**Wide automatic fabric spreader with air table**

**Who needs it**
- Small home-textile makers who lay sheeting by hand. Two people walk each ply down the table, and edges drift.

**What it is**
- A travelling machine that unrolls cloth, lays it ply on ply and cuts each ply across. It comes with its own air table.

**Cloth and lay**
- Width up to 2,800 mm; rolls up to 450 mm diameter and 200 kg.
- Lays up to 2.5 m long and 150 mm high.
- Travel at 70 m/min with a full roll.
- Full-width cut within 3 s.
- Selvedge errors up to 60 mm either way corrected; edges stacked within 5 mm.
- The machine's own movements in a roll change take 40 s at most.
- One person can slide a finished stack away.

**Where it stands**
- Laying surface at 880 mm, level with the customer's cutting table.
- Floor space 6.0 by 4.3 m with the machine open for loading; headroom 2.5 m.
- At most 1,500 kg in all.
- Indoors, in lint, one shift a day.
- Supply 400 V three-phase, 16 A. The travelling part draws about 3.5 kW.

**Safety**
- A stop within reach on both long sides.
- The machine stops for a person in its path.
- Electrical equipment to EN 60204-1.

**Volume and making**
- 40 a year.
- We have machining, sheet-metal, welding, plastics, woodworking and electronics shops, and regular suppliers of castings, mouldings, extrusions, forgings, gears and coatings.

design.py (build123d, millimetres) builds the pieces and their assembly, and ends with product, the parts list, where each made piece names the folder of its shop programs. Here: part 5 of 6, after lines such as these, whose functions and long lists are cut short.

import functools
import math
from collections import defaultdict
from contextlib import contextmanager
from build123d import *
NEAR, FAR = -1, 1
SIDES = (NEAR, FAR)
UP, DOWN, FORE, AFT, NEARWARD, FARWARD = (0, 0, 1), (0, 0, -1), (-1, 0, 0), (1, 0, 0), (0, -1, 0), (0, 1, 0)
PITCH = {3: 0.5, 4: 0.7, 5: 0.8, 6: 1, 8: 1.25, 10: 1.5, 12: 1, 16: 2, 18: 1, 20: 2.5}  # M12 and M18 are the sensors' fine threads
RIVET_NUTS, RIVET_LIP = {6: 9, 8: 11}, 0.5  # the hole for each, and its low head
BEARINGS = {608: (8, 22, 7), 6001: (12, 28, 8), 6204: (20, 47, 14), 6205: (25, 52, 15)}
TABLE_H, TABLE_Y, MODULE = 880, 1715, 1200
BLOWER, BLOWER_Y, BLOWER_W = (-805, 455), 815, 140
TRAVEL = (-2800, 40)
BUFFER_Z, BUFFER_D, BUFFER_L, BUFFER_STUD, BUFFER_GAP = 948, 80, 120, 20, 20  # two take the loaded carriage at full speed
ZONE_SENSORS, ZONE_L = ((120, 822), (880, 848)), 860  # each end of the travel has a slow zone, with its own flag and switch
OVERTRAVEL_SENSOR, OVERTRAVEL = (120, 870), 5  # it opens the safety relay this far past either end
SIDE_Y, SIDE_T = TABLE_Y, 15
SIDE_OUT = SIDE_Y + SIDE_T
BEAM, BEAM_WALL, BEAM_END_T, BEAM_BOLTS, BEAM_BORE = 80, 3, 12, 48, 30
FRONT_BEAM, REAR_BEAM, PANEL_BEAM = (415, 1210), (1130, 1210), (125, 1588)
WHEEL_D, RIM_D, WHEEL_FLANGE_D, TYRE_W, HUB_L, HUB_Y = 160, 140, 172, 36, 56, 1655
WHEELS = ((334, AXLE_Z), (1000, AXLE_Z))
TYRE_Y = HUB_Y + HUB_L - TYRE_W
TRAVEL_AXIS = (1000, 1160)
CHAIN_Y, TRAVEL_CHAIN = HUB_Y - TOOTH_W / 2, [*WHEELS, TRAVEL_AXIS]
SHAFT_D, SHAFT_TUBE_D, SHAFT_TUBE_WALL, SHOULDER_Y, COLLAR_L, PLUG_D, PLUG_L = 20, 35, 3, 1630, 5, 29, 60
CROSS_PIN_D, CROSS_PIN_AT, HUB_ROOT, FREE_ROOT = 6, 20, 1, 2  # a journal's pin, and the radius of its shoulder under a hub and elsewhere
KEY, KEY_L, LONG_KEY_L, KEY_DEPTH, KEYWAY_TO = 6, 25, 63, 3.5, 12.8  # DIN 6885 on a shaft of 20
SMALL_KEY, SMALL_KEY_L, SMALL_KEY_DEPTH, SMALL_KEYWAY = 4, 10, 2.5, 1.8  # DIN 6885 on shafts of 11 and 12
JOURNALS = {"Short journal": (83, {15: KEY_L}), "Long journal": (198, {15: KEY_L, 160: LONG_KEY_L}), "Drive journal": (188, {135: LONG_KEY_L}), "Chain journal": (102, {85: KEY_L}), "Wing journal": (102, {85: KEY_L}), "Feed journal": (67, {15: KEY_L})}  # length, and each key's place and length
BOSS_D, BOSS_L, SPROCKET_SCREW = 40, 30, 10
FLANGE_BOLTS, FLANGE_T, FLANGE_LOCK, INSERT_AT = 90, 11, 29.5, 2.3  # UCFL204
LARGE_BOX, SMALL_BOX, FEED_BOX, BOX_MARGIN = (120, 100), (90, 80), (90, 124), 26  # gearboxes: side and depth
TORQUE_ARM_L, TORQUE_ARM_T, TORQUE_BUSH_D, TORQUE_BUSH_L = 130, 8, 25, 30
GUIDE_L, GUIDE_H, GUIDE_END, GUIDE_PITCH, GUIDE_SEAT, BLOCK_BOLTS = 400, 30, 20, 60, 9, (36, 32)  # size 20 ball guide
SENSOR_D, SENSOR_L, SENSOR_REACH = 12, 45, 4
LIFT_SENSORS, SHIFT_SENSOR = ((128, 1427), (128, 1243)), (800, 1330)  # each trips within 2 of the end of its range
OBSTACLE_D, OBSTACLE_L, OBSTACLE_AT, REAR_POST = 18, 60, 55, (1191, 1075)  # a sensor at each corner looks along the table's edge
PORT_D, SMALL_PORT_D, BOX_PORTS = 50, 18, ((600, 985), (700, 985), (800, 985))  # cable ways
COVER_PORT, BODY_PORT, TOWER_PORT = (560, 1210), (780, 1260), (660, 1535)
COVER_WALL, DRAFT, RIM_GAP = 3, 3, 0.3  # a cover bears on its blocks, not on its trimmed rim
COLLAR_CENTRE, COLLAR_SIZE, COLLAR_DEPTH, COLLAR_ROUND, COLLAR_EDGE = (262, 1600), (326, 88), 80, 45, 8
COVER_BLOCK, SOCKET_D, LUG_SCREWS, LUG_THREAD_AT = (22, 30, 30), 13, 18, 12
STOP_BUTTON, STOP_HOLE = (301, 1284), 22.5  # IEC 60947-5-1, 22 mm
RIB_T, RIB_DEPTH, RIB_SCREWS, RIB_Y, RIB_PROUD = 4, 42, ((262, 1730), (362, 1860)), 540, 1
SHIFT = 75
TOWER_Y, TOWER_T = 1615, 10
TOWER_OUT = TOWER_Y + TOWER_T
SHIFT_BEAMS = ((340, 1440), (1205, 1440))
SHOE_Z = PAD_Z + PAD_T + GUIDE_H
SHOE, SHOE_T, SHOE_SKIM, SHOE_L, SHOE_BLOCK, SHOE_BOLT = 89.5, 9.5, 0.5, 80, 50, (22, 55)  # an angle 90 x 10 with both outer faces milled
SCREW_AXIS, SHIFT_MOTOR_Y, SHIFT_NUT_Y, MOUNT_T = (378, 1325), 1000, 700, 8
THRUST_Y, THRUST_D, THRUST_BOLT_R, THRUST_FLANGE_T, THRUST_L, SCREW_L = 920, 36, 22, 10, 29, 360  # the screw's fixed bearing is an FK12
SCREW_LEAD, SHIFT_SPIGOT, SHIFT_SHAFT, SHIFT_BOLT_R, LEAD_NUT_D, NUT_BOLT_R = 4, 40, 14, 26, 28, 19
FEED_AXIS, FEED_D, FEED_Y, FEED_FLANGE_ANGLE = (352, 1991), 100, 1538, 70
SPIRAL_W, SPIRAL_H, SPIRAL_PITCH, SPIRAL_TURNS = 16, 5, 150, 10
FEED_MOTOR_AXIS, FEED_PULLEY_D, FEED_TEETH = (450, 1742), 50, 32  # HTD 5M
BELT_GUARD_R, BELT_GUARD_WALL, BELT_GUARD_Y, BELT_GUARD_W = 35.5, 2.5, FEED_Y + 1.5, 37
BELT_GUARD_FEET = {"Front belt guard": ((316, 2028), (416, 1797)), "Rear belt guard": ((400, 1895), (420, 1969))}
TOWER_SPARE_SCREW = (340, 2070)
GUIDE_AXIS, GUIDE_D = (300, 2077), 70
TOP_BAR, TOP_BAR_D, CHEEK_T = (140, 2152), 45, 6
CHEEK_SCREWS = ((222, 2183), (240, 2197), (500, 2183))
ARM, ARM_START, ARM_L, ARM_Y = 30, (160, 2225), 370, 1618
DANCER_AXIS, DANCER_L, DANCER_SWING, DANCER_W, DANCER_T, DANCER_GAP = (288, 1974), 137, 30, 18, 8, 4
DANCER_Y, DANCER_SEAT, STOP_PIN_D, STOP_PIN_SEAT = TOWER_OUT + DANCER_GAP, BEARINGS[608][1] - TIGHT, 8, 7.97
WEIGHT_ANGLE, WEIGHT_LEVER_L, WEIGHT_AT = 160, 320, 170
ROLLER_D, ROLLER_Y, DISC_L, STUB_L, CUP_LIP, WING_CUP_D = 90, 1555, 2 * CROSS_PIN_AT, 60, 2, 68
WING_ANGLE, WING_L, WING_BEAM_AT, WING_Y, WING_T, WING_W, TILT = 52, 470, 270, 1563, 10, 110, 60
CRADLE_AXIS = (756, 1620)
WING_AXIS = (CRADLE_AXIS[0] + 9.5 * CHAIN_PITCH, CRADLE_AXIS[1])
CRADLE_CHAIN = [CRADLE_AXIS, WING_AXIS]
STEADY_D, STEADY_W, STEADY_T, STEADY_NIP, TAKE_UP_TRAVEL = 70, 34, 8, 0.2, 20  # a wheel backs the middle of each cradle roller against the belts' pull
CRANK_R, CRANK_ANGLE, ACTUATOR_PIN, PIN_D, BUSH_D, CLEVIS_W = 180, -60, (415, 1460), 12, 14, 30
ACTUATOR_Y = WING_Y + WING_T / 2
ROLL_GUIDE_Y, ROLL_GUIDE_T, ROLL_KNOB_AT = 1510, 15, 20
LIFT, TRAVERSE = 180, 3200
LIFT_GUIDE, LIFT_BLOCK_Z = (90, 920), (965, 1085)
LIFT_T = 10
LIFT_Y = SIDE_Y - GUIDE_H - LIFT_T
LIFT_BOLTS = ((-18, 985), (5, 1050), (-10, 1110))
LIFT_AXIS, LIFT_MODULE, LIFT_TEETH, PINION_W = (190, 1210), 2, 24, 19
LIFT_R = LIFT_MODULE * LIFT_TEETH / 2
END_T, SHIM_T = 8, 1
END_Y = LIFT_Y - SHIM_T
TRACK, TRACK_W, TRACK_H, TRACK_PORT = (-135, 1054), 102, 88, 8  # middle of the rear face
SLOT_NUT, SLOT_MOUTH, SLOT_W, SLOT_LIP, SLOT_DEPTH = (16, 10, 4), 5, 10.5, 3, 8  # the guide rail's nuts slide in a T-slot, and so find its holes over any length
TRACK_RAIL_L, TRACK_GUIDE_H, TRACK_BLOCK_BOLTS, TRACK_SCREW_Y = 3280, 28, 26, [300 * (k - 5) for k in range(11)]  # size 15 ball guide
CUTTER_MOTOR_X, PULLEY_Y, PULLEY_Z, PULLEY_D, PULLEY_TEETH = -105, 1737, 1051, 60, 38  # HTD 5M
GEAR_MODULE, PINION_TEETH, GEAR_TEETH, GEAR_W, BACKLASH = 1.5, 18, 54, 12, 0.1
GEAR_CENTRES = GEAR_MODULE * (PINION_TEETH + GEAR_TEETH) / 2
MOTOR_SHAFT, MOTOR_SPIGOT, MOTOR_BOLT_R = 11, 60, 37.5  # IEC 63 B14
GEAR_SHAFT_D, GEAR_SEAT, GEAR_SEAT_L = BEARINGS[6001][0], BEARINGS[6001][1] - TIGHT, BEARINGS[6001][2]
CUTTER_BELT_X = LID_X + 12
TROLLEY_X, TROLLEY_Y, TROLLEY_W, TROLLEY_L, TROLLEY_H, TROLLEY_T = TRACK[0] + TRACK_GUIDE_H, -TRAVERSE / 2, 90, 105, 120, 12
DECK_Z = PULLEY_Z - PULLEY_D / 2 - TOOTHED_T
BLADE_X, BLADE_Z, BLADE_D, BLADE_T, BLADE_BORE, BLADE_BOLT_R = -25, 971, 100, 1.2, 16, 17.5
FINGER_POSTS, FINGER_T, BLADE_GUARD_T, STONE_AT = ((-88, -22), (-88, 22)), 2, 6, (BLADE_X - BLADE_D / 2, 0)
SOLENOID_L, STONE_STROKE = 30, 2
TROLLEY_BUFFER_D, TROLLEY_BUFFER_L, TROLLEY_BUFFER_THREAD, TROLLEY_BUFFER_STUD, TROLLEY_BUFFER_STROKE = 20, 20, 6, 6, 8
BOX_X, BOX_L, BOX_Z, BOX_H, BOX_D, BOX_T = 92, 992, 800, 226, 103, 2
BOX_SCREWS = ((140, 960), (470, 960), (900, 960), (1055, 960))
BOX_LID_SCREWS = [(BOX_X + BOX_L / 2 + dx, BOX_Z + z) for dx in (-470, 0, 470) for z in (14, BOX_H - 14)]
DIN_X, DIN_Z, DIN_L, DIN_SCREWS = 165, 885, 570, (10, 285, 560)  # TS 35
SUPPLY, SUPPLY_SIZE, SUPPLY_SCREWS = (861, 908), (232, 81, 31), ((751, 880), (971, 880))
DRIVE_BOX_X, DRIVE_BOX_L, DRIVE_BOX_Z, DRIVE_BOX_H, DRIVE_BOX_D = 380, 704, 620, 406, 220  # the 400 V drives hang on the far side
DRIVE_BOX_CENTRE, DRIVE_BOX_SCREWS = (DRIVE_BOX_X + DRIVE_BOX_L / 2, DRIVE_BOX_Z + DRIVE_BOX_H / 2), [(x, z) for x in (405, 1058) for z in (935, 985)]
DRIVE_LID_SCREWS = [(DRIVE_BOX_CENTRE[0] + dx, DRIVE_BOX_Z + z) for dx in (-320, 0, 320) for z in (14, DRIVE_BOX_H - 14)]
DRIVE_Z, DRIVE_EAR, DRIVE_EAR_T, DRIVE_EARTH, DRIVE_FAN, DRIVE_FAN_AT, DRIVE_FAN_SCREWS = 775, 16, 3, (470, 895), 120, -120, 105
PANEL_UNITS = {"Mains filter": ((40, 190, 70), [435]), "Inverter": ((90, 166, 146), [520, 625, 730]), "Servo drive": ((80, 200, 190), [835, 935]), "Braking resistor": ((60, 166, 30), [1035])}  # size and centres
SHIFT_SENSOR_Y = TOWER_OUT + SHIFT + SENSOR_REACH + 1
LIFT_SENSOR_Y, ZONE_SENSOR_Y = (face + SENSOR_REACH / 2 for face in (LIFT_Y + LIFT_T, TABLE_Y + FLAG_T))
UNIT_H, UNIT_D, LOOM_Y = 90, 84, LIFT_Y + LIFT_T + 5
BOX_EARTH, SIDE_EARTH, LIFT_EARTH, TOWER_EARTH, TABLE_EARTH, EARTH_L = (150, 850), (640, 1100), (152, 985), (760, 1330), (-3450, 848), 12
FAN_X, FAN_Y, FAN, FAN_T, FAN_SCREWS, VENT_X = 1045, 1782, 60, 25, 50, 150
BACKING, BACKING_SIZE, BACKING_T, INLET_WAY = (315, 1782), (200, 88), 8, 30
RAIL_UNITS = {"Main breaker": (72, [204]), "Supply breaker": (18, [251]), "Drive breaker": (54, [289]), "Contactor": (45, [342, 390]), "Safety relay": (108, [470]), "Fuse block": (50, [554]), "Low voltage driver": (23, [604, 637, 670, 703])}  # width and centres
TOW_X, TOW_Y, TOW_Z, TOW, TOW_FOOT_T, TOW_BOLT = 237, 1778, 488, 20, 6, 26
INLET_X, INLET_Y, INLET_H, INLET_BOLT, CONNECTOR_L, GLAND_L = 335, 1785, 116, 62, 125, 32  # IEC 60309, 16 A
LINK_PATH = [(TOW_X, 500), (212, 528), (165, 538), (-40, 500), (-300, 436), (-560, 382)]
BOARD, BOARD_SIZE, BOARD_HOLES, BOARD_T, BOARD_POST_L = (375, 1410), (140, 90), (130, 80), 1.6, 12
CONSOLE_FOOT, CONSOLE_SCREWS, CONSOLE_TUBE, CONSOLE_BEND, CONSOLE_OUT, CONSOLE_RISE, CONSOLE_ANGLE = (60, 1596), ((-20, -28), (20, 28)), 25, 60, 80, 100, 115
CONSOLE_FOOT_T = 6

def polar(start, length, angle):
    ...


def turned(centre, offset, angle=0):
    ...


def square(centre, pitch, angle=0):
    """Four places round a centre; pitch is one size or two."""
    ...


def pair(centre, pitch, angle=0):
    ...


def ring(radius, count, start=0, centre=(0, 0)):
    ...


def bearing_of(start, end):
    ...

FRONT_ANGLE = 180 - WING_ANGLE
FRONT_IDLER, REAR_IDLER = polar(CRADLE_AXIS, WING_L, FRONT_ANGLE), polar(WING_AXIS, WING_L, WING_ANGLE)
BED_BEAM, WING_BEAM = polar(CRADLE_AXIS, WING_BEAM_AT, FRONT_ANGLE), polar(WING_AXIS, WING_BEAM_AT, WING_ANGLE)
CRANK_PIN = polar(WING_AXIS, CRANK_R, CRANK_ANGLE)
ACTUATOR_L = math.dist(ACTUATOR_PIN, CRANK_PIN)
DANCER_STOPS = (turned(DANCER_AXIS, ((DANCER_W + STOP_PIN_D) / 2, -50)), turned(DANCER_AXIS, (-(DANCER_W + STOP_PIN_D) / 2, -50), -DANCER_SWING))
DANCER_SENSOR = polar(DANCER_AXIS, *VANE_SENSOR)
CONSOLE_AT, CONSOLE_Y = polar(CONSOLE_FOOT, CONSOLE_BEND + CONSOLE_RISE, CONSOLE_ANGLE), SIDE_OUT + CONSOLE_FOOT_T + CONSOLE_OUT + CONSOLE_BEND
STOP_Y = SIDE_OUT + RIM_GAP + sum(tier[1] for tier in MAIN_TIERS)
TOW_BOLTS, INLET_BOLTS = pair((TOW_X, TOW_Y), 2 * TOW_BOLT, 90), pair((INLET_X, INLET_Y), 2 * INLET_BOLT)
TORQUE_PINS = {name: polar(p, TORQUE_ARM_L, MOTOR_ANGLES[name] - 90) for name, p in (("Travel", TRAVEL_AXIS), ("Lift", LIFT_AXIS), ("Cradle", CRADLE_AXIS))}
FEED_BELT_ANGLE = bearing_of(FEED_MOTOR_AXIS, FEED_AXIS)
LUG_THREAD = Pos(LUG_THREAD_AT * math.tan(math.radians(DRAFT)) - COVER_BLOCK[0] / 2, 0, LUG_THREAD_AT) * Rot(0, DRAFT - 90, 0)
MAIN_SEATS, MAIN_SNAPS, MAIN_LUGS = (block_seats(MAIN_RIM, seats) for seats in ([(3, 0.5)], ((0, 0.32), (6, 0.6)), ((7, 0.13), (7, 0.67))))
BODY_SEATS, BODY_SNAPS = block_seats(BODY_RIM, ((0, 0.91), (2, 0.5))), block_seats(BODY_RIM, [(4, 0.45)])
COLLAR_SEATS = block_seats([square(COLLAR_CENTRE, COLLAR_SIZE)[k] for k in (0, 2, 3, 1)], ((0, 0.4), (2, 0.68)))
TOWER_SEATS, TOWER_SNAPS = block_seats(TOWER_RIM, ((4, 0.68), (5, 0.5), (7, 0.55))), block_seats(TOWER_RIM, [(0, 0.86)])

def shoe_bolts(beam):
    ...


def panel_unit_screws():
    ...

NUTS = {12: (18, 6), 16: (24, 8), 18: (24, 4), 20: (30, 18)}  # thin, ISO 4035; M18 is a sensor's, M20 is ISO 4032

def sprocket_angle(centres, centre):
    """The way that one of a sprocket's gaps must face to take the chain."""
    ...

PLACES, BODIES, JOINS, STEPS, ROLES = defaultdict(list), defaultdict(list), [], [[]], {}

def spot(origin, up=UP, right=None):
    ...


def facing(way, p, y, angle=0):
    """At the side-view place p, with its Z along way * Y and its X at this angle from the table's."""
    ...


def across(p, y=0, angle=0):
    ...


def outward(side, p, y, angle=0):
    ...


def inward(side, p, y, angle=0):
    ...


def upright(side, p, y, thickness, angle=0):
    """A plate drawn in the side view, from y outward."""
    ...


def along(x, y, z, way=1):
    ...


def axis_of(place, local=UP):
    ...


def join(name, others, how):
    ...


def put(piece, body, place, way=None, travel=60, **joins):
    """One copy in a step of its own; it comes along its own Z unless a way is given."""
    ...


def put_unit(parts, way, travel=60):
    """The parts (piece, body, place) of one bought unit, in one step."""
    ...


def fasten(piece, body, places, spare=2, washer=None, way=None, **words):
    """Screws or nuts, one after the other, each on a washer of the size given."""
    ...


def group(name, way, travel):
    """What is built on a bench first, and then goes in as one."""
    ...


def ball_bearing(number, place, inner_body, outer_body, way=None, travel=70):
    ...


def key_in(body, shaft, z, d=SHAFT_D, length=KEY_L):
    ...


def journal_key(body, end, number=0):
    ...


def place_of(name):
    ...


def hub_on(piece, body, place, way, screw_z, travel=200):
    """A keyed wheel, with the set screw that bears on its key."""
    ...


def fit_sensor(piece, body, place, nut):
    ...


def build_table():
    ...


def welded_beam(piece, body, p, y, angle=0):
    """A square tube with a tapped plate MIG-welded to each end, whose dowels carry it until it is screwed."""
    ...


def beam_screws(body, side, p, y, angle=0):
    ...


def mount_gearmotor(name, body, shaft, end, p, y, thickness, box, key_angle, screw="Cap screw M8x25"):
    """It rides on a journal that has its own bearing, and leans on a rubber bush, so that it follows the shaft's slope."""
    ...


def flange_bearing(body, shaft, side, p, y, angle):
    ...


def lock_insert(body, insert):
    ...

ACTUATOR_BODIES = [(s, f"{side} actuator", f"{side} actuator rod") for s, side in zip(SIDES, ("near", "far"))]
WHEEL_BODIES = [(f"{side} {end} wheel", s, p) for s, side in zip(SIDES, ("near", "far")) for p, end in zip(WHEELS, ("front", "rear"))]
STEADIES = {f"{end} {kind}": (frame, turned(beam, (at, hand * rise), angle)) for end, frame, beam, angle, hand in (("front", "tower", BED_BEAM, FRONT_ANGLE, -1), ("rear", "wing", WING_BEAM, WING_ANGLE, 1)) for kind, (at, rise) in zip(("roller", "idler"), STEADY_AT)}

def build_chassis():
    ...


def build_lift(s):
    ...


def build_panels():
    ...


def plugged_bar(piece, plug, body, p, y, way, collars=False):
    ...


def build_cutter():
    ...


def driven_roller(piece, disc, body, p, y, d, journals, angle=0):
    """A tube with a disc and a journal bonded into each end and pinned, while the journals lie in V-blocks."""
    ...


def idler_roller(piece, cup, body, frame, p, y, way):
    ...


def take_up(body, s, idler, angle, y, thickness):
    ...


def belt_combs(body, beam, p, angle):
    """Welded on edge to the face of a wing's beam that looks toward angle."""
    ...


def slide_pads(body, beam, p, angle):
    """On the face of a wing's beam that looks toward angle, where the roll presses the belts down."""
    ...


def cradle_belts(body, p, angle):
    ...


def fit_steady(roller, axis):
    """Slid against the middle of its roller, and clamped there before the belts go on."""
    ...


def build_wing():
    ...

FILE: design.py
def build_tower_frame():
    beams, key_angle = [(SHIFT_BEAMS[0], 0), (SHIFT_BEAMS[1], 0), (BED_BEAM, FRONT_ANGLE)], sprocket_angle(CRADLE_CHAIN, CRADLE_AXIS)
    inserts, pulley_y = {}, FEED_Y + COLLAR_L + BOSS_L / 2

    def plate_with_bearings(s, piece):
        plate = put(piece, "tower", upright(s, CRADLE_AXIS, TOWER_Y, TOWER_T))
        for body, p, angle in [("feed roller", FEED_AXIS, FEED_FLANGE_ANGLE), ("rear roller", WING_AXIS, 90), ("front roller", CRADLE_AXIS, 90)]:
            inserts[body, s] = flange_bearing("tower", body, s, p, TOWER_Y, angle)
            fasten("Button screw M10x35", "tower", [outward(s, q, TOWER_OUT) for q in pair(p, FLANGE_BOLTS, angle)])
            fasten("Nyloc nut M10", "tower", [inward(s, q, TOWER_Y - FLANGE_T, 90) for q in pair(p, FLANGE_BOLTS, angle)])
        for p in DANCER_STOPS:
            put("Stop pin", "tower", outward(s, p, TOWER_Y), press=plate)
        for beam in (FRONT_BEAM, REAR_BEAM):
            put("Shoe", "tower", along(beam[0], s * TOWER_Y, SHOE_Z, -s), (0, -s, 0))
            fasten("Sunk screw M8x20", "tower", [outward(s, p, TOWER_OUT) for p in shoe_bolts(beam)])

    plate_with_bearings(NEAR, "Near tower plate")
    put("Cable bush", "tower", outward(NEAR, TOWER_PORT, TOWER_OUT), press="Near tower plate-1")
    put("Earth stud", "tower", inward(NEAR, TOWER_EARTH, TOWER_Y))
    fasten("Button screw M5x10", "tower", [outward(NEAR, TOWER_SPARE_SCREW, TOWER_OUT)])
    for p, angle in beams:
        with group("tower beam", FARWARD, 60):
            tube = welded_beam("Tower beam", "tower", p, TOWER_Y, angle)
            if p == SHIFT_BEAMS[0]:
                for s in SIDES:
                    put("Actuator lug", "tower", upright(s, ACTUATOR_PIN, WING_Y, WING_T), AFT, weld=tube)
                put("Shift nut plate", "tower", upright(NEAR, SCREW_AXIS, SHIFT_NUT_Y, MOUNT_T, 90), DOWN, weld=tube)
            if p == BED_BEAM:
                frame = facing(FAR, p, STEADY_W / 2, angle)
                put("Steady plate", "tower", frame, axis_of(frame, NEARWARD), 90, weld=tube)
                belt_combs("tower", tube, p, angle + 90)
                slide_pads("tower", tube, p, angle - 90)
            for s in SIDES * (p == BED_BEAM):
                guide = upright(s, p, ROLL_GUIDE_Y, ROLL_GUIDE_T, angle)
                put("Roll guide", "tower", guide, axis_of(guide, AFT), 140)
                put("Star knob", "tower", guide * spot((ROLL_KNOB_AT, BEAM / 2 + 30, ROLL_GUIDE_T / 2), FARWARD))
        beam_screws("tower", NEAR, p, TOWER_OUT, angle)
    feed_motor = outward(NEAR, FEED_MOTOR_AXIS, TOWER_OUT)
    _, output = put_unit([("Feed gearmotor", "tower", feed_motor), ("Feed output", "feed motor", feed_motor)], NEARWARD, 90)
    fasten("Cap screw M8x25", "tower", [inward(NEAR, p, TOWER_Y) for p in square(FEED_MOTOR_AXIS, FEED_BOX[0] - BOX_MARGIN)], washer=8)
    key_in("feed motor", output, pulley_y - TOWER_OUT)
    hub_on("Feed pulley", "feed motor", outward(NEAR, FEED_MOTOR_AXIS, pulley_y), FARWARD, 0)
    with group("front roller", FARWARD, 180):
        ends = {"front roller": driven_roller("Drive roller", "Roller disc", "front roller", CRADLE_AXIS, ROLLER_Y, ROLLER_D, ("Drive journal", "Chain journal"), key_angle)}
    ends["rear roller"] = build_wing()
    with group("feed roller", FARWARD, 90):  # its journals end 5 short of the plates: a new belt goes through there, with the bearing slid in
        ends["feed roller"] = driven_roller("Feed roller", "Feed disc", "feed roller", FEED_AXIS, FEED_Y, FEED_D, ("Feed journal", "Feed journal"))
        for s, strip in zip(SIDES, ("Left spiral", "Right spiral")):  # as the roller feeds, both strips run out toward the selvedges
            put(strip, "feed roller", outward(s, FEED_AXIS, SPIRAL_W), "wound", glue=ROLES["feed roller"])
        journal_key("feed roller", ends["feed roller"][NEAR])
        hub_on("Feed pulley", "feed roller", outward(NEAR, FEED_AXIS, pulley_y), NEARWARD, 0)
    with group("far tower plate", FARWARD, 100):
        plate_with_bearings(FAR, "Far tower plate")
    for p, angle in beams:
        beam_screws("tower", FAR, p, TOWER_OUT, angle)
    for (body, _), insert in inserts.items():
        lock_insert(body, insert)
    mount_gearmotor("Cradle", "tower", "front roller", ends["front roller"][NEAR], CRADLE_AXIS, TOWER_Y, TOWER_T, LARGE_BOX, key_angle)
    fasten("Cap screw M10x55", "tower", [outward(NEAR, TORQUE_PINS["Cradle"], TOWER_OUT + TORQUE_BUSH_L)])
    fasten("Nyloc nut M10", "tower", [inward(NEAR, TORQUE_PINS["Cradle"], TOWER_Y)])
    for body, p in zip(("front roller", "rear roller"), CRADLE_CHAIN):
        journal_key(body, ends[body][FAR])
        ROLES["sprocket", body] = hub_on("Drive sprocket", body, outward(FAR, p, SHOULDER_Y, sprocket_angle(CRADLE_CHAIN, p)), FARWARD, SPROCKET_SCREW)
    put("Cradle chain", "tower", across(CRADLE_AXIS, CHAIN_Y), "threaded")
    put("Feed belt", "tower", across(FEED_MOTOR_AXIS, -pulley_y, FEED_BELT_ANGLE), "threaded")  # it is endless, and goes over the journal's end before that bearing is locked
    for (piece, feet), way in zip(BELT_GUARD_FEET.items(), (FARWARD, NEARWARD)):
        put(piece, "tower", outward(NEAR, FEED_AXIS, BELT_GUARD_Y), axis_of(place_of("Feed belt-1"), way), 45)
        fasten("Tapping screw 4.8x32", "tower", [outward(NEAR, p, TOWER_OUT) for p in feet])

def build_tower_head():
    idler_roller("Front idler", "Idler cup", "front idler", "tower", FRONT_IDLER, TOWER_Y, UP)
    for s in SIDES:
        take_up("tower", s, FRONT_IDLER, FRONT_ANGLE, TOWER_Y, TOWER_T)
    fit_steady("front roller", CRADLE_AXIS)
    fit_steady("front idler", FRONT_IDLER)
    ROLES["front belts"] = cradle_belts("tower", CRADLE_AXIS, FRONT_ANGLE)
    idler_roller("Guide roller", "Guide cup", "guide roller", "tower", GUIDE_AXIS, TOWER_Y, UP)
    with group("upper panel", FORE, 330):
        sheet = put("Upper panel", "tower", across(RIB_SCREWS[0]))
        for s in SIDES:
            for y in (RIB_Y, TOWER_Y - RIB_T):
                put("Panel rib", "tower", upright(s, RIB_SCREWS[0], y, RIB_T), AFT, weld=sheet)  # TIG stitches
    for s in SIDES:
        fasten("Button screw M10x25", "tower", [outward(s, GUIDE_AXIS, TOWER_OUT)])
        with group("top arm", UP, 100):
            arm = put("Top arm", "tower", along(ARM_START[0], s * ARM_Y, ARM_START[1]))
            put("Arm cheek", "tower", upright(s, TOP_BAR, TOWER_Y - CHEEK_T, CHEEK_T), DOWN, weld=arm)
            for way, x in ((-1, ARM_START[0]), (1, ARM_START[0] + ARM_L)):
                put("Arm cap", "tower", along(x, s * ARM_Y, ARM_START[1], way), press=arm)
        fasten("Button screw M6x16", "tower", [outward(s, p, TOWER_OUT) for p in CHEEK_SCREWS])
        fasten("Button screw M6x25", "tower", [outward(s, p, TOWER_OUT) for p in RIB_SCREWS])
        fasten("Nyloc nut M6", "tower", [inward(s, p, TOWER_Y - RIB_T) for p in RIB_SCREWS], washer=6, way=[(0, -s * 16, 0), (105, 0, 0), (0, -s * 95, 0), (-60, 0, -45)])  # round the belt guard
    fit_sensor("Dancer sensor", "tower", inward(FAR, DANCER_SENSOR, DANCER_Y - 1), inward(FAR, DANCER_SENSOR, TOWER_Y))
    plugged_bar("Top bar", "Top bar plug", "tower", TOP_BAR, TOWER_Y - CHEEK_T, FORE)
    dancer_bar = polar(DANCER_AXIS, DANCER_L, -90)
    for s, piece in zip(SIDES, ("Near dancer arm", "Far dancer arm")):
        fasten("Button screw M8x20", "tower", [outward(s, TOP_BAR, TOWER_Y)])
        put("Dancer spacer", "tower", outward(s, DANCER_AXIS, TOWER_OUT))
        with group("dancer arm", (0, s, 0), 30):
            arm = put(piece, "dancer", upright(s, DANCER_AXIS, DANCER_Y, DANCER_T))
            join(ball_bearing(608, outward(s, DANCER_AXIS, DANCER_Y), "tower", "dancer")[1], arm, "press")
            if s == FAR:
                weight = polar(DANCER_AXIS, WEIGHT_AT, WEIGHT_ANGLE)
                put("Dancer weight", "dancer", outward(s, weight, DANCER_Y + DANCER_T))
                fasten("Button screw M8x20", "dancer", [inward(s, weight, DANCER_Y)])
        fasten("Cap screw M8x20", "tower", [outward(s, DANCER_AXIS, DANCER_Y + BEARINGS[608][2])])
    plugged_bar("Dancer bar", "Bar plug", "dancer", dancer_bar, DANCER_Y, FORE)
    for s in SIDES:
        fasten("Button screw M8x20", "dancer", [outward(s, dancer_bar, DANCER_Y + DANCER_T)])
    for s, case, piston in ACTUATOR_BODIES:
        actuator = across(ACTUATOR_PIN, s * ACTUATOR_Y, bearing_of(ACTUATOR_PIN, CRANK_PIN))
        put_unit([("Tilt actuator", case, actuator), ("Actuator rod", piston, actuator)], [(0, 0, -80), (80, 0, 0), (0, 0, -160)])
        for body, p in ((case, ACTUATOR_PIN), (piston, CRANK_PIN)):
            pin = put("Clevis pin", body, outward(s, p, ACTUATOR_Y - CLEVIS_W / 2), (0, -s, 0), 100)
            put("Pin clip", body, outward(s, p, ACTUATOR_Y + CLEVIS_W / 2 + 0.2, 90), DOWN, 20, snap=pin)


def build_shift_drive():
    seat, motor = inward(NEAR, SCREW_AXIS, THRUST_Y), inward(NEAR, SCREW_AXIS, SHIFT_MOTOR_Y + MOUNT_T)
    put_unit([("Screw bearing", "carriage", seat), ("Screw bearing ring", "shift screw", seat)], FARWARD)
    fasten("Cap screw M4x20", "carriage", [seat * Pos(*p, THRUST_FLANGE_T) for p in ring(THRUST_BOLT_R, 4)])
    screw, _ = put_unit([("Lead screw", "shift screw", seat * Pos(0, 0, THRUST_FLANGE_T)), ("Lead nut", "tower", inward(NEAR, SCREW_AXIS, SHIFT_NUT_Y))], FARWARD, 280)
    fasten("Cap screw M5x16", "tower", [inward(NEAR, p, SHIFT_NUT_Y - 10) for p in ring(NUT_BOLT_R, 4, 45, SCREW_AXIS)])
    put("Lock nut M12x1", "shift screw", outward(NEAR, SCREW_AXIS, THRUST_Y - THRUST_FLANGE_T + THRUST_L), travel=80)
    coupling = put("Coupling", "shift screw", motor * Pos(0, 0, 19), NEARWARD, 80, clamp=screw)
    join(coupling, put_unit([("Shift motor", "carriage", motor), ("Shift shaft", "shift screw", motor)], NEARWARD)[1], "clamp")
    fasten("Cap screw M5x16", "carriage", [inward(NEAR, p, SHIFT_MOTOR_Y) for p in ring(SHIFT_BOLT_R, 4, 45, SCREW_AXIS)], washer=5)


def clinch_nuts(box, side, places, y):
    for p in places:
        put("Clinch nut M4", "carriage", inward(side, p, y), travel=10, press=box)


def build_drive_box():
    back, front, rear = SIDE_OUT + BOX_T, SIDE_OUT + DRIVE_BOX_D, DRIVE_BOX_X + DRIVE_BOX_L
    inlet, outlet = (along(x, SIDE_OUT + DRIVE_BOX_D / 2, DRIVE_BOX_CENTRE[1], way) for x, way in ((DRIVE_BOX_X, 1), (rear, -1)))
    with group("drive box", FARWARD, 40):
        box = put("Drive box", "carriage", along(rear, SIDE_OUT, DRIVE_BOX_Z, -1))
        clinch_nuts(box, FAR, [*panel_unit_screws(), DRIVE_EARTH], SIDE_OUT)
        clinch_nuts(box, FAR, DRIVE_LID_SCREWS, front - BOX_T)
        put("Drive box end", "carriage", inlet, FORE, weld=box)
        put("Drive box end", "carriage", outlet * Rot(0, 0, 180), AFT, weld=box)
        put("Drive box fan", "carriage", inlet * Pos(0, DRIVE_FAN_AT, BOX_T), [(0, 0, 60), (0, DRIVE_BOX_D, 0)])
        fasten("Button screw M4x10", "carriage", [inlet * spot((*p, 0), DOWN) for p in square((0, DRIVE_FAN_AT), DRIVE_FAN_SCREWS)])
        put("Earth stud", "carriage", outward(FAR, DRIVE_EARTH, back))
        for name, ((_, height, _), centres) in PANEL_UNITS.items():
            for x in centres:
                put(name, "carriage", outward(FAR, (x, DRIVE_Z), back), travel=DRIVE_BOX_D + 10)
                fasten("Button screw M4x8", "carriage", [outward(FAR, p, back + DRIVE_EAR_T) for p in pair((x, DRIVE_Z), height + DRIVE_EAR, 90)])
        for p in BOX_PORTS:
            put("Cable bush", "carriage", outward(FAR, p, back), press=box)
    fasten("Button screw M6x12", "carriage", [outward(FAR, p, back) for p in DRIVE_BOX_SCREWS])
    put("Drive box lid", "carriage", upright(FAR, DRIVE_BOX_CENTRE, front, BOX_T), FARWARD)
    fasten("Button screw M4x6", "carriage", [outward(FAR, p, front + BOX_T) for p in DRIVE_LID_SCREWS])


def build_electrics():
    back = SIDE_OUT + BOX_T
    for s, plate in zip(SIDES, ("Near side plate-1", "Far side plate-1")):
        fit_sensor("Limit sensor", "carriage", outward(s, SHIFT_SENSOR, SHIFT_SENSOR_Y), outward(s, SHIFT_SENSOR, SIDE_OUT))
        for p in (COVER_PORT, BODY_PORT):
            put("Cable bush", "carriage", outward(s, p, SIDE_OUT), press=plate)
    put("Small cable bush", "carriage", inward(FAR, CONSOLE_FOOT, SIDE_Y), travel=30, press="Far side plate-1")
    with group("hanging box", NEARWARD, 40):
        box = put("Hanging box", "carriage", along(BOX_X, -SIDE_OUT, BOX_Z))
        clinch_nuts(box, NEAR, [BOX_EARTH, *SUPPLY_SCREWS, *[(DIN_X + x, DIN_Z) for x in DIN_SCREWS]], SIDE_OUT)
        clinch_nuts(box, NEAR, BOX_LID_SCREWS, SIDE_OUT + BOX_D - BOX_T)
        put("Backing plate", "carriage", Pos(BACKING[0], -BACKING[1], BOX_Z + BOX_T), FORE, 340)
        with group("tow arm", DOWN, 30):
            put("Tow arm", "carriage", Pos(TOW_X, -TOW_Y, TOW_Z), DOWN, weld=put("Tow foot", "carriage", Pos(TOW_X, -TOW_Y, BOX_Z - TOW_FOOT_T)))
        inlet = put("Power inlet", "carriage", Pos(INLET_X, -INLET_Y, BOX_Z), DOWN)
        fasten("Cap screw M6x16", "carriage", [spot((x, -y, BOX_Z - TOW_FOOT_T), DOWN) for x, y in TOW_BOLTS + INLET_BOLTS])
        put("Box fan", "carriage", Pos(FAN_X, -FAN_Y, BOX_Z + BOX_T), AFT, 80)
        fasten("Button screw M4x10", "carriage", [spot((*p, BOX_Z), DOWN) for p in square((FAN_X, -FAN_Y), FAN_SCREWS)])
        for piece, p in zip(("Zone sensor", "Zone sensor", "Overtravel sensor"), (*ZONE_SENSORS, OVERTRAVEL_SENSOR)):
            fit_sensor(piece, "carriage", outward(NEAR, p, ZONE_SENSOR_Y), inward(NEAR, p, SIDE_OUT))
            put("Lock nut M12x1", "carriage", outward(NEAR, p, back))
        rail = put("Mounting rail", "carriage", outward(NEAR, (DIN_X, DIN_Z), back), travel=110)
        fasten("Button screw M4x6", "carriage", [outward(NEAR, (DIN_X + x, DIN_Z), back + 1) for x in DIN_SCREWS])
        put("Earth stud", "carriage", outward(NEAR, BOX_EARTH, back))
        for name, (_, centres) in RAIL_UNITS.items():
            for x in centres:
                put(name, "carriage", outward(NEAR, (x, DIN_Z), back), travel=110, snap=rail)
        put("Power supply", "carriage", outward(NEAR, SUPPLY, back), travel=110)
        fasten("Button screw M4x8", "carriage", [outward(NEAR, p, back + DRIVE_EAR_T) for p in SUPPLY_SCREWS])
        for p in BOX_PORTS:
            put("Cable bush", "carriage", outward(NEAR, p, back), press=box)
    fasten("Button screw M6x12", "carriage", [outward(NEAR, p, back) for p in BOX_SCREWS])
    put("Cable chain", "carriage", across(LINK_PATH[0], TOW / 2 - TOW_Y), UP)
    fasten("Cap screw M6x35", "carriage", [outward(NEAR, LINK_PATH[0], TOW_Y + TOW / 2)])
    put("Nyloc nut M6", "carriage", inward(NEAR, LINK_PATH[0], TOW_Y - TOW / 2 - 5), travel=12)
    plug = Pos(INLET_X, -INLET_Y, BOX_Z - INLET_H)
    join(put_unit([("Power connector", "carriage", plug), ("Connector gland", "carriage", plug * Pos(0, 0, -CONNECTOR_L))], DOWN, 45)[0], inlet, "press")  # plugged in, and held by its contacts and latch
    put_unit([("Board post", "carriage", outward(NEAR, p, SIDE_OUT)) for p in square(BOARD, BOARD_HOLES)], NEARWARD)
    put("Controller board", "carriage", outward(NEAR, BOARD, SIDE_OUT + BOARD_POST_L))
    fasten("Cap screw M3x8", "carriage", [outward(NEAR, p, SIDE_OUT + BOARD_POST_L + BOARD_T) for p in square(BOARD, BOARD_HOLES)])
    with group("console arm", FARWARD, 60):
        foot = put("Console foot", "carriage", upright(FAR, CONSOLE_FOOT, SIDE_OUT, CONSOLE_FOOT_T))
        arm = put("Console arm", "carriage", outward(FAR, CONSOLE_FOOT, SIDE_OUT + CONSOLE_FOOT_T, CONSOLE_ANGLE), weld=foot)
    fasten("Button screw M8x20", "carriage", [outward(FAR, turned(CONSOLE_FOOT, p), SIDE_OUT + CONSOLE_FOOT_T) for p in CONSOLE_SCREWS])
    put("Console", "carriage", across(CONSOLE_AT, CONSOLE_Y), axis_of(place_of(arm), AFT), clamp=arm)
    put("Box lid", "carriage", Pos(BOX_X, -SIDE_OUT, BOX_Z), NEARWARD, 120)
    fasten("Button screw M4x6", "carriage", [outward(NEAR, p, SIDE_OUT + BOX_D + BOX_T) for p in BOX_LID_SCREWS])


def fit_cover(piece, body, s, datum, seats, snaps, y, thickness, lugs=(), spare=2):
    studs, inboard = [put("Ball stud", body, outward(s, p, y + thickness)) for p, _ in snaps], (0, -s, 0)
    lugs = [outward(s, p, y + thickness, angle) for p, angle in lugs]
    for lug in lugs:
        put("Cover lug", body, lug)
        fasten("Cap screw M4x40", body, [lug * Pos(*p, COVER_BLOCK[2]) for p in pair((0, 0), LUG_SCREWS, 90)])
    with group("cover", (0, s, 0), 130):
        cover = put(piece, body, outward(s, datum, y + thickness + RIM_GAP))
        for p, angle in seats:
            put("Cover block", body, outward(s, p, y + thickness, angle), inboard, glue=cover)
        for (p, angle), ball in zip(snaps, studs):
            holder = put("Socket block", body, outward(s, p, y + thickness, angle), inboard, glue=cover)
            put("Ball socket", body, place_of(holder), inboard, glue=holder, snap=ball)
        if datum == STOP_BUTTON:
            put_unit([(part, body, outward(s, datum, STOP_Y)) for part in ("Stop button", "Stop collar")], (0, s, 0))
            put("Stop nut", body, inward(s, datum, STOP_Y - COVER_WALL))
    fasten("Tapping screw 4.8x32", body, [inward(s, p, y) for p, _ in seats], spare)
    fasten("Button screw M4x10", body, [lug * LUG_THREAD * Pos(0, 0, COVER_WALL) for lug in lugs])


def build_machine():
    build_table()
    with group("chassis", UP, 200):
        build_chassis()
    for s in SIDES:
        build_lift(s)
        fit_cover("Collar", "carriage", s, COLLAR_CENTRE, COLLAR_SEATS, [], SIDE_Y, SIDE_T)
    build_panels()
    with group("cutter", FORE, 200):
        build_cutter()
    for s in SIDES:
        put("Cutter shim", "lift", upright(s, LIFT_BOLTS[0], END_Y, SHIM_T), UP, 310)
        fasten("Cap screw M8x20", "lift", [outward(s, p, LIFT_Y + LIFT_T) for p in LIFT_BOLTS])
    build_electrics()
    build_drive_box()
    for s, side in zip(SIDES, ("Near", "Far")):
        fit_cover(f"{side} main cover", "carriage", s, STOP_BUTTON, MAIN_SEATS, MAIN_SNAPS, SIDE_Y, SIDE_T, MAIN_LUGS)
        fit_cover(f"{side} rear body", "carriage", s, TRAVEL_AXIS, BODY_SEATS, BODY_SNAPS, SIDE_Y, SIDE_T, spare=45)
    with group("tower", UP, 400):
        build_tower_frame()
        build_tower_head()
        for s, side in zip(SIDES, ("Near", "Far")):
            fit_cover(f"{side} tower cover", "tower", s, CRADLE_AXIS, TOWER_SEATS, TOWER_SNAPS, TOWER_Y, TOWER_T, spare=15)
    for s in SIDES:
        fasten("Cap screw M5x16", "tower", [Pos(*p, SHOE_Z + SHOE_T) for beam in (FRONT_BEAM, REAR_BEAM) for p in square((beam[0], s * (TOWER_Y - SHOE_BLOCK)), BLOCK_BOLTS, 90)])
    build_shift_drive()


# Parts list

STEEL, TURNING_STEEL, GEAR_STEEL, STAINLESS = "mild steel S235", "free-cutting steel 11SMnPb30", "steel C45", "stainless steel 304"
PLATE, PROFILE, SHEET = "aluminium 6061-T6", "aluminium 6063-T6", "aluminium 5052-H32"
PALE, DARK, WHITE, ZINC = "#b4b6b2 paint", "#38393a paint", "#dedcd6 paint", "zinc steel"
MADE = {
    (STEEL, PALE): ["Leg", "Centre leg", "Tie", "Bearer", "Brace", "Leg plate", "Leg head", "Cleat", "Duct hanger", "Trough arm", "Low rail", "Joist"],
    (STEEL, DARK): ["Chassis beam", "Panel beam", "Tower beam", "Wing beam", "Beam end", "Guide pad", "Shift motor plate", "Shift bearing plate", "Shift nut plate", "Actuator lug", "Belt comb", "Steady plate", "Roll horn",
                    "Chain case", "Chain case rim", "Chain guard", "Chain guard end", "Low bar", "Console foot", "Console arm"],
    (STEEL, "#6f716c paint"): ["Top arm", "Arm cheek", "Top bar", "Tow arm", "Tow foot"],
    (STEEL, "#1c1c1a paint"): ["Feed roller"],
    (STEEL, ZINC): ["Shoe", "Guard spacer", "Case spacer", "Large torque arm", "Small torque arm", "Take up block", "Take up eye", "Cable arm", "Idler cup", "Wing cup", "Zone flag", "End flag", "Wheel sweep", "Backing plate", "Trolley post", "Trolley arm"],
    (STEEL, "steel"): ["Cross shaft", "Drive roller", "Front idler", "Rear idler"],
    (GEAR_STEEL, "steel"): list(JOURNALS),
    (GEAR_STEEL, "blackened steel"): ["Wheel axle", "Lift rack", "Lift pinion", "Cutter pinion", "Cutter gear", "Gear shaft", "Clevis pin"],
    (TURNING_STEEL, ZINC): ["Inner spacer", "Outer spacer", "Axle washer", "Stub axle", "Shaft sleeve", "Lift stop", "Dancer spacer", "Dancer weight", "Blade arbor", "Blade washer", "Counter blade post"],
    (STAINLESS, "#8f8e86 paint"): ["Upper panel", "Middle panel", "Chute", "Panel rib"],
    (STAINLESS, "stainless steel"): ["Cutter shim"],
    ("steel DC01", DARK): ["Hanging box", "Box lid"],
    ("galvanised steel DX51D", ZINC): ["Trough", "Trough extension"],
    ("spring steel", "steel"): ["Counter blade"],
    (PLATE, DARK): ["Near side plate", "Far side plate", "Lift plate", "Near end plate", "Far end plate", "Gear housing", "Gear lid", "Idler bracket", "Striker", "Sensor post"],
    (PLATE, "#8d9590 paint"): ["Near tower plate", "Far tower plate"],
    (PLATE, "aluminium"): ["Flanged wheel", "Plain wheel", "Near wing plate", "Far wing plate", "Sensor rail", "Blade guard", "Slotted lever", "Near dancer arm", "Far dancer arm", "Trolley", "Guide cup", "Bar plug", "Top bar plug",
                           "Roller disc", "Feed disc", "End stop", "Stop spacer", "Sensor block", "Cover lug"],
    (PROFILE, "aluminium"): ["Near side rail", "Far side rail", "Dancer bar", "Counter beam"],
    (PROFILE, "#6f716c paint"): ["Guide roller"],
    (PROFILE, DARK): ["Cutter track"],
    (SHEET, WHITE): ["Hood", "Hood rib"],
    (SHEET, DARK): ["Drive box", "Drive box end", "Drive box lid"],
    ("ABS", "#efefec plastic"): ["Near main cover", "Far main cover", "Near tower cover", "Far tower cover", "Cover block", "Socket block"],
    ("ABS", "#17181a plastic"): ["Near rear body", "Far rear body", "Collar"],
    ("PA12", "#2c2c2c plastic"): ["Pulley guard", *BELT_GUARD_FEET],
    ("acetal (POM)", "white plastic"): ["Roll guide", "Wheel flange"],
    ("TPU", "#a8742c plastic"): ["Tyre"],  # cast polyurethane of 92 Shore A
    ("PVC", "#6c6e6e plastic"): ["Duct", "Branch"],
    ("MDF", "MDF"): ["Air core", "Inlet core", "Plain core"],
    ("phenolic laminate", "#a5a29b plastic"): ["Top skin", "Plain skin"],
    ("FR4", "green plastic"): ["Controller board"],
}
SCREW_STANDARDS = {"Cap": "ISO4762", "Button": "ISO7380", "Sunk": "ISO10642", "Set": "ISO4026", "Tapping": "TAPPING"}


def thread(d, start, end, male=False, pitch=None):
    return {"male": male, "d": d, "pitch": pitch or PITCH[d], "from": list(start), "to": list(end)}


def tapped(points, d, start, end):
    return [thread(d, (*p, start), (*p, end)) for p in points]


def stud(d, start, end, pitch=None):
    return [thread(d, (0, 0, start), (0, 0, end), True, pitch)]


def gearbox_parts(name, box, grams):
    return {f"{name} gearmotor": ("aluminium", grams, tapped(square((0, 0), box[0] - BOX_MARGIN), 8, 0, 18)), f"{name} output": ("steel", 900)}


BLACK, GREY, RED = "black plastic", "#c9cac6 plastic", "#d8323a plastic"
SENSOR_THREAD = stud(SENSOR_D, 2, SENSOR_L - 3)
BOUGHT = {  # what is ordered: its parts, each with finish, grams and threads
    "servo motor 400 V 1.1 kW with brake and encoder, on hollow-shaft bevel gearbox 19:1": gearbox_parts("Travel", LARGE_BOX, 9500),
    "servo motor 400 V 1.1 kW with encoder, on hollow-shaft bevel gearbox 11:1": gearbox_parts("Cradle", LARGE_BOX, 9000),
    "brake motor IEC 56 400 V 120 W with pulse counter, on hollow-shaft worm gearbox 175:1": gearbox_parts("Lift", SMALL_BOX, 6200),
    "motor IEC 63 400 V 0.25 kW 2800 rpm with encoder, on bevel gearbox 11:1": gearbox_parts("Feed", FEED_BOX, 6500),
    "induction motor IEC 63 B14 400 V 0.25 kW 1400 rpm with encoder": {"Cutter motor": ("aluminium", 3300, tapped(ring(MOTOR_BOLT_R, 4, 45), 5, 0, -12)), "Cutter rotor": ("steel", 1100)},
    "DC motor 24 V 90 W with encoder, on planetary gearbox 8:1": {"Shift motor": (BLACK, 1900, tapped(ring(SHIFT_BOLT_R, 4, 45), 5, 0, -10)), "Shift shaft": ("steel", 90)},
    "brushless motor 24 V 90 W with Hall sensors, on planetary gearbox 3:1": {"Blade motor": (BLACK, 700, tapped(ring(BLADE_BOLT_R, 4, 45), 4, 0, -10)), "Blade shaft": ("steel", 40)},
    "self-locking linear actuator 24 V 170 W, 4 kN at 12 mm/s, stroke 200, with end switches and Hall sensors": {"Tilt actuator": ("aluminium", 3600), "Actuator rod": ("steel", 900)},
    "centrifugal blower 400 V 2.2 kW 2850 rpm on pedestal, with inlet grille and motor starter": {"Blower": ("#8b8d89 paint", 42000), "Impeller": ("steel", 5000)},
    "lead screw Tr16x4 x 360 with machined end and bronze flange nut": {"Lead screw": ("steel", 420, stud(12, -THRUST_L, -THRUST_L - 10)), "Lead nut": ("bronze", 240)},
    "fixed bearing unit FK12, two angular contact bearings": {"Screw bearing": ("blackened steel", 210), "Screw bearing ring": ("steel", 50)},
    "rubber-bonded bush 10 x 25 x 30, steel sleeves": {"Torque bush": ("blackened steel", 45)},
    "polyurethane-tyred pressure roller 70 x 30 on ball bearings, 2 kN": {"Steady wheel": ("#a8742c rubber", 260), "Steady sleeve": ("steel", 80)},
    "wave washer 27.5 x 22, for preloading a ball bearing": {"Wave washer": ("steel", 1)},
    "clamp collar 30, with its screw": {"Bar collar": (ZINC, 110)},
    "rigid clamp coupling 30 x 40, bores 14 and 10, with its screws": {"Coupling": ("blackened steel", 180)},
    "flange bearing unit UCFL204, sealed": {"Flange housing": ("cast iron", 330), "Flange insert": ("steel", 120, [thread(5, (14.5, 0, FLANGE_LOCK), (SHAFT_D / 2, 0, FLANGE_LOCK))])},
    "ball guide size 20, rail 400": {"Guide rail": ("steel", 880), "Guide block": ("steel", 300, tapped(square((0, 0), BLOCK_BOLTS), 5, GUIDE_H, GUIDE_H - 8))},
    "T-slot nut M4, flat, 16 x 10 x 4, steel": {"Slot nut": (ZINC, 5, tapped([(0, 0)], 4, 0, SLOT_NUT[2]))},
    "ball guide size 15, rail 3280": {"Track rail": ("steel", 4750), "Track block": ("steel", 180, tapped(square((0, 0), TRACK_BLOCK_BOLTS), 4, TRACK_GUIDE_H, TRACK_GUIDE_H - 8))},
    "sprocket 08B-1, 25 teeth, hub turned to 40, bore 20 with keyway": {"Drive sprocket": ("steel", 560, [thread(5, (BOSS_D / 2, 0, SPROCKET_SCREW), (KEYWAY_TO, 0, SPROCKET_SCREW))])},
    "plate wheel 08B-1, 25 teeth, bore 45": {"Wheel sprocket": ("steel", 330)},
    "roller chain 08B-1, 148 links": {"Travel chain": ("blackened steel", 1300)},
    "roller chain 08B-1, 44 links": {"Cradle chain": ("blackened steel", 390)},
    "round chain rider for 08B-1, polyethylene on a steel bush, bore 20": {"Chain rider": (BLACK, 45)},
    "PTFE slide pad 100 x 70 x 5, etched and self-adhesive": {"Slide pad": ("white plastic", 75)},
    "toothed clamp plate HTD 5M x 15": {"Belt clamp": ("aluminium", 15)},
    "elastic polyurethane conveyor belt 100 x 2 with low-friction knitted back, spliced in place at 1.5% stretch, 90 N": {"Cradle belt": ("#2f4a3c rubber", 280)},
    "toothed belt HTD 695-5M x 15, endless": {"Feed belt": ("black rubber", 40)},
    "toothed belt HTD 5M x 15 with steel cord, open, 7100 long": {"Cutter belt": ("black rubber", 450)},
    "pulley HTD 5M, 32 teeth, bore 20 with keyway": {"Feed pulley": ("aluminium", 110, [thread(5, (FEED_PULLEY_D / 2, 0, 0), (KEYWAY_TO, 0, 0))])},
    "pulley HTD 5M, 38 teeth, bore 12 with keyway": {"Cutter pulley": ("aluminium", 160, [thread(3, (PULLEY_D / 2, 0, 0), (GEAR_SHAFT_D / 2 + SMALL_KEYWAY, 0, 0))])},
    "idler pulley HTD 5M, 38 teeth, on ball bearings": {"Idler pulley": ("aluminium", 150), "Idler sleeve": ("steel", 45)},
    "rubber roller strip 16 x 5, wound left-hand": {"Left spiral": ("black rubber", 330)},
    "rubber roller strip 16 x 5, wound right-hand": {"Right spiral": ("black rubber", 330)},
    "round cloth blade 100 x 16 x 1.2, HSS, hardened and ground": {"Blade": ("steel", 65)},
    "push solenoid 24 V 4 W, stroke 2, with return spring and mounted stone 10 x 12": {"Sharpener solenoid": (ZINC, 35, stud(SENSOR_D, 0, -TROLLEY_T)), "Sharpening stone": ("#7b6f66 plastic", 18)},
    "parallel key DIN 6885 A 6 x 6 x 25": {"Key": ("steel", 7)},
    "parallel key DIN 6885 A 6 x 6 x 63": {"Long key": ("steel", 17)},
    **{f"spring pin ISO 8752 {CROSS_PIN_D} x {d}": {f"Spring pin {CROSS_PIN_D}x{d}": ("blackened steel", d // 7)} for d in (SHAFT_TUBE_D, ROLLER_D, FEED_D)},
    "wrapped plain bush 12 x 14 x 10, PTFE-lined": {"Crank bush": ("bronze", 3)},
    "ball stud 8, M5": {"Ball stud": (ZINC, 6, stud(5, 0, -8))},
    "rubber socket for a ball stud 8, pull-off 60 N": {"Ball socket": ("black rubber", 2)},
    "parallel key DIN 6885 A 4 x 4 x 10": {"Small key": ("steel", 1)},
    **{f"knurled blind rivet nut M{d}, low head": {f"Rivet nut M{d}": (ZINC, d - 2, tapped([(0, 0)], d, RIVET_LIP, -2 * d - 1))} for d in RIVET_NUTS},
    "earth stud M4 with ring lug, serrated lock washer and nuts": {"Earth stud": ("brass", 5, stud(4, 0, -5))},
    "levelling foot M16 x 125": {"Levelling foot": (ZINC, 380, stud(16, 14, 140))},
    "cellular polyurethane crane buffer 80 x 120, 600 J, M10": {"Buffer": ("black rubber", 400, stud(10, 0, -BUFFER_STUD))},
    "polyurethane buffer 20 x 20, 90 Shore A, M6": {"Trolley buffer": ("black rubber", 13, stud(TROLLEY_BUFFER_THREAD, 0, -TROLLEY_BUFFER_STUD))},
    "star knob 32, M6 x 30": {"Star knob": (BLACK, 18, stud(6, 0, -30))},
    "ribbed tube cap 25 x 25": {"Trough cap": ("white plastic", 4)},
    "ribbed tube cap 30 x 30": {"Arm cap": (BLACK, 6)},
    "PVC end cap 110": {"Duct cap": ("#6c6e6e plastic", 140)},
    "PVC sleeve socket 110": {"Duct socket": ("#7c7e7e plastic", 300)},
    "flexible air hose, bore 110": {"Hose": ("#6a6c6c rubber", 1200)},
    "worm-drive hose clip 110 to 130": {"Hose clip": ("stainless steel", 45)},
    "push-in cable bush 18": {"Small cable bush": ("black rubber", 3)},
    "push-in grommet 18": {"Grommet": ("black rubber", 2)},
    "push-in cable bush 50": {"Cable bush": ("black rubber", 6)},
    "energy chain 25 x 40, 84 links of 33, with pivoting end link": {"Cable chain": (BLACK, 520)},  # the grams of both chains leave out their rolling links
    "end bracket for energy chain 25 x 40": {"Cable chain anchor": (BLACK, 30)},
    "energy chain 15 x 22, radius 48, 88 links of 20, with end bracket": {"Trolley chain": (BLACK, 8)},
    "end bracket for energy chain 15 x 22": {"Trolley chain anchor": (BLACK, 8)},
    "inductive limit switch M12x1 24 V, reach 4 on all metals": {"Limit sensor": ("stainless steel", 25, SENSOR_THREAD)},
    "inductive switch M12x1 24 V, ferrous only, reach 4": {"Zone sensor": ("stainless steel", 25, SENSOR_THREAD)},
    "fail-safe inductive switch M12x1 24 V, two channels, reach 4": {"Overtravel sensor": ("stainless steel", 30, SENSOR_THREAD)},
    "self-testing optical obstacle sensor M18x1 24 V, two channels, reach 1.2 m": {"Obstacle sensor": (BLACK, 45, stud(OBSTACLE_D, 2, OBSTACLE_L - 3))},
    "sensor lock nut M18x1": {"Sensor nut": (ZINC, 7, tapped([(0, 0)], OBSTACLE_D, 0, NUTS[OBSTACLE_D][1]))},
    "analogue inductive sensor M12x1 24 V": {"Dancer sensor": ("stainless steel", 25, SENSOR_THREAD)},
    "retro-reflective photocell M12x1 24 V": {"Photocell": ("stainless steel", 25, SENSOR_THREAD)},
    "analogue retro-reflective photocell M12x1 24 V": {"Edge photocell": ("stainless steel", 25, SENSOR_THREAD)},
    "fan 60 x 25, 24 V 3 W, with filter mat and M4 inserts": {"Box fan": (BLACK, 70, tapped(square((0, 0), FAN_SCREWS), 4, 0, 12))},
    "fan 120 x 25, 24 V 5 W, with filter mat and M4 inserts": {"Drive box fan": (BLACK, 170, tapped(square((0, 0), DRIVE_FAN_SCREWS), 4, 0, 12))},
    "passive sensor junction box, six ways": {"Sensor hub": (BLACK, 70)},
    "self-adhesive reflector foil 360 x 84": {"Reflector": ("white plastic", 14)},
    "emergency stop button 22 mm, two break contacts, 24 V, with plug": {"Stop button": ("#c8341e plastic", 60, stud(22, 0, -48, 1)), "Stop collar": ("#e8a81c plastic", 6)},
    "ring nut M22x1": {"Stop nut": (BLACK, 4, [thread(22, (0, 0, 0), (0, 0, 8), pitch=1)])},
    "hexagon spacer M3 x 12, male and female": {"Board post": ("brass", 3, stud(3, 0, -6) + tapped([(0, 0)], 3, BOARD_POST_L, BOARD_POST_L - 8))},
    "mounting rail TS 35 x 7.5": {"Mounting rail": (ZINC, 300)},
    "isolating circuit breaker, 4 poles, 400 V 16 A": {"Main breaker": (GREY, 460)},
    "circuit breaker, 1 pole and neutral, 230 V 6 A": {"Supply breaker": (GREY, 120)},
    "circuit breaker, 3 poles, 400 V 10 A": {"Drive breaker": (GREY, 350)},
    "fuse terminal block 24 V, nine ways, with fuses": {"Fuse block": (GREY, 160)},
    "mains filter 400 V 16 A": {"Mains filter": ("aluminium", 600)},
    "contactor 400 V 18 A, 4 poles, coil 24 V": {"Contactor": (GREY, 380)},
    "configurable two-channel safety relay 24 V, with instant and delayed outputs": {"Safety relay": ("yellow plastic", 550)},
    "flat power supply 230 V to 24 V 20 A, 232 x 81 x 31": {"Power supply": ("aluminium", 1000)},
    "motor driver 24 V 10 A, brushed or brushless, RS-485": {"Low voltage driver": (GREY, 150)},
    "inverter 400 V 0.37 kW with brake output, safe torque off and RS-485": {"Inverter": (BLACK, 1100)},
    "servo drive 400 V 1.1 kW with brake output, safe torque off and RS-485": {"Servo drive": (BLACK, 2200)},
    "braking resistor 100 ohm 200 W in an aluminium case": {"Braking resistor": ("aluminium", 500)},
    "angled appliance inlet IEC 60309, 5 poles, 400 V 16 A": {"Power inlet": (RED, 320)},
    "connector IEC 60309, 5 poles, 400 V 16 A": {"Power connector": ("#dcdcd8 plastic", 190), "Connector gland": (RED, 20)},
    "operator pendant 24 V with touch screen, stop button, speed grip and tube clamp": {"Console": ("#2a2b2d plastic", 1600)},
}


def parts_list():
    pieces = {name: {"folder": name.lower().replace(" ", "_"), "material": material, "finish": finish} for (material, finish), names in MADE.items() for name in names}
    for unit, parts in BOUGHT.items():
        for name, (finish, grams, *threads) in parts.items():
            pieces[name] = {"bought": unit, "finish": finish, "grams": grams, **({"threads": threads[0]} if threads else {}), **({"material": "rubber"} if "rubber" in finish else {})}
    for name in PLACES.keys() - pieces.keys():
        kind, size = name.split()[0], name.split()[-1]
        standard = {**SCREW_STANDARDS, "Nut": "ISO4032", "Lock": "ISO4035", "Nyloc": "ISO7040", "Clinch": "CLINCH", "Washer": "ISO7089", "Dowel": "ISO2338", "Inner": "BEARING", "Outer": "BEARING"}.get(kind)
        pieces[name] = {"bought": {"Stop pin": "ISO2338 8x22", "Pin clip": "DIN6799 9"}.get(name, f"{standard} {size}"), "finish": "blackened steel" if kind in ("Cap", "Sunk", "Set") else "steel" if kind in ("Inner", "Outer", "Stop", "Dowel") else ZINC}
    return dict(sorted(pieces.items()))


def hinge(name, base, p, y=0, moves=None, **more):
    return {"name": name, "type": "hinge", "on": base, "moves": moves or name, "at": [p[0], y, p[1]], "axis": FARWARD, **more}


def slide(name, base, moves, at, axis, travel, **more):
    return {"name": name, "type": "slide", "on": base, "moves": moves, "at": at, "axis": axis, "range": travel, **more}

def joint_list():
    stroke = math.dist(ACTUATOR_PIN, polar(WING_AXIS, CRANK_R, CRANK_ANGLE - TILT)) - ACTUATOR_L
    return [
        slide("travel", "table", "carriage", [WHEELS[0][0], -TYRE_Y, TABLE_H], AFT, TRAVEL, lifts_off=True),
        *[hinge(body, "carriage", p, s * TYRE_Y) for body, s, p in WHEEL_BODIES],
        hinge("travel shaft", "carriage", TRAVEL_AXIS),
        slide("lift", "carriage", "lift", [LIFT_GUIDE[0], -SIDE_Y, LIFT_BLOCK_Z[0]], UP, [0, LIFT]),
        hinge("lift shaft", "carriage", LIFT_AXIS),
        slide("traverse", "lift", "trolley", [TRACK[0], TROLLEY_Y, TRACK[1]], FARWARD, [0, TRAVERSE]),
        hinge("cutter pulley", "lift", (CUTTER_BELT_X, PULLEY_Z), -PULLEY_Y, axis=AFT),
        hinge("idler pulley", "lift", (CUTTER_BELT_X, PULLEY_Z), PULLEY_Y, axis=AFT),
        hinge("cutter rotor", "lift", (CUTTER_MOTOR_X, PULLEY_Z + GEAR_CENTRES), -PULLEY_Y, axis=AFT),
        hinge("blade", "trolley", (BLADE_X, BLADE_Z), TROLLEY_Y, axis=UP),
        slide("sharpener", "trolley", "sharpener", [STONE_AT[0], TROLLEY_Y, DECK_Z], DOWN, [0, STONE_STROKE]),
        slide("shift", "carriage", "tower", [FRONT_BEAM[0], 0, SHOE_Z], FARWARD, [-SHIFT, SHIFT]),
        hinge("shift screw", "carriage", SCREW_AXIS, -SHIFT_MOTOR_Y),
        hinge("tilt", "tower", WING_AXIS, moves="wing", range=[0, TILT]),
        *[hinge(case, "tower", ACTUATOR_PIN, s * ACTUATOR_Y, range=[-1, 4]) for s, case, _ in ACTUATOR_BODIES],
        *[slide(piston, case, piston, [CRANK_PIN[0], s * ACTUATOR_Y, CRANK_PIN[1]], axis_of(place_of("Actuator rod-1"), AFT), [math.floor(stroke), 0]) for s, case, piston in ACTUATOR_BODIES],
        hinge("cradle belts", "tower", CRADLE_AXIS, moves="front roller"),
        hinge("rear roller", "tower", WING_AXIS),
        hinge("front idler", "tower", FRONT_IDLER),
        hinge("rear idler", "wing", REAR_IDLER),
        *[hinge(f"{roller} steady", frame, p) for roller, (frame, p) in STEADIES.items()],
        hinge("feed roller", "tower", FEED_AXIS),
        hinge("feed motor", "tower", FEED_MOTOR_AXIS, -TOWER_OUT),
        hinge("guide roller", "tower", GUIDE_AXIS),
        hinge("dancer", "tower", DANCER_AXIS, range=[0, DANCER_SWING], holds_by="load"),
        hinge("impeller", "table", BLOWER, -BLOWER_Y),
    ]


def couple_list():
    couple = lambda follows, drive, *between, **more: {"follows": follows, "drive": drive, "between": between, **more}
    lead = WHEEL_BODIES[0][0]
    return [
        couple(lead, "travel", ROLES["tyre", lead], ROLES["rail", NEAR], friction=True, ratio=math.degrees(2 / WHEEL_D)),
        couple("travel shaft", lead, ROLES["travel shaft", NEAR], ROLES["sprocket", lead], belt=ROLES["chain", NEAR]),
        *[couple(body, "travel shaft", ROLES["sprocket", body], ROLES["travel shaft", s], belt=ROLES["chain", s]) for body, s, _ in WHEEL_BODIES[1:]],
        couple("lift shaft", "lift", "Lift pinion-1", "Lift rack-1", ratio=math.degrees(1 / LIFT_R)),
        couple("cutter pulley", "traverse", "Cutter pulley-1", "Belt clamp-1", belt="Cutter belt-1", ratio=math.degrees(2 / PULLEY_D)),  # the pitch diameter is 60.5
        couple("idler pulley", "cutter pulley", "Idler pulley-1", "Cutter pulley-1", belt="Cutter belt-1"),
        couple("cutter rotor", "cutter pulley", "Cutter pinion-1", "Cutter gear-1", ratio=-GEAR_TEETH / PINION_TEETH),
        couple("shift screw", "shift", "Lead screw-1", "Lead nut-1", ratio=-360 / SCREW_LEAD, unit=True),
        couple("rear roller", "cradle belts", ROLES["sprocket", "rear roller"], ROLES["sprocket", "front roller"], belt="Cradle chain-1"),
        couple("front idler", "cradle belts", ROLES["front idler"], ROLES["front roller"], belt=ROLES["front belts"][0]),
        couple("rear idler", "rear roller", ROLES["rear idler"], ROLES["rear roller"], belt=ROLES["rear belts"][0]),
        *[couple(f"{roller} steady", "cradle belts" if roller == "front roller" else roller, ROLES["steady", roller], ROLES[roller], friction=True, ratio=-ROLLER_D / STEADY_D, planet=roller == "rear roller") for roller in STEADIES],  # the wing carries one round its roller
        couple("feed motor", "feed roller", "Feed pulley-1", "Feed pulley-2", belt="Feed belt-1"),
    ]


def drive(joint, case, output, rated, peak, speed, brake=False):
    return {"joint": joint, "by": [f"{case}-1", f"{output}-1"], "rated": rated, "peak": peak, "speed": speed, "brake": brake}


# Cables

def cable(d, *runs, finish="black rubber"):
    """Each run (body, corner, corner, ...) is tied to its body, with rounded corners; between two runs the cable hangs free. The ties aren't drawn"""
    through = []
    for body, *corners in runs:
        points = [Vector(p) for p in corners]
        ways = [(b - a).normalized() for a, b in zip(points, points[1:])]
        marks = [(points[0], ways[0])]
        for corner, come, go in zip(points[1:], ways, ways[1:]):
            lead = 3.4 * d * math.tan(math.radians(come.get_angle(go)) / 2)
            marks += [(corner - come * lead, come), (corner + go * lead, go)]
        through += [[body, [round(v, 2) for v in p], [round(v, 4) for v in way]] for p, way in [*marks, (points[-1], ways[-1])]]
    return {"d": d, "finish": finish, "through": through}


def at_y(p, y):
    return (p[0], y, p[1])


def port(p, lane, start, end):
    """The way through a cable bush from one y to another, in one of six lanes round a seventh."""
    place = polar(p, 14 * (lane < 6), 60 * lane)
    return at_y(place, start), at_y(place, end)


def terminal(unit, offset=0, k=0, way=1):
    """A place in the side view on the upper (way 1) or lower terminals of a unit."""
    if unit == "Power supply":
        return (SUPPLY[0] + offset, SUPPLY[1] + way * SUPPLY_SIZE[1] / 2)
    if unit in RAIL_UNITS:
        return (RAIL_UNITS[unit][1][k] + offset, DIN_Z + way * UNIT_H / 2)
    (_, height, _), centres = PANEL_UNITS[unit]
    return (centres[k] + offset, DRIVE_Z + way * height / 2)


def out_of_box(start, number, lane, depth, inboard=LOOM_Y):
    """From a unit's upper terminals, through the back of its box, into the room between side plate and chain case."""
    s, (x, z) = FAR if start[0] in PANEL_UNITS else NEAR, terminal(*start)
    way = port(BOX_PORTS[number], lane, s * (SIDE_OUT + depth), s * inboard)
    return (x, way[0][1], z), (x, *way[0][1:]), *way
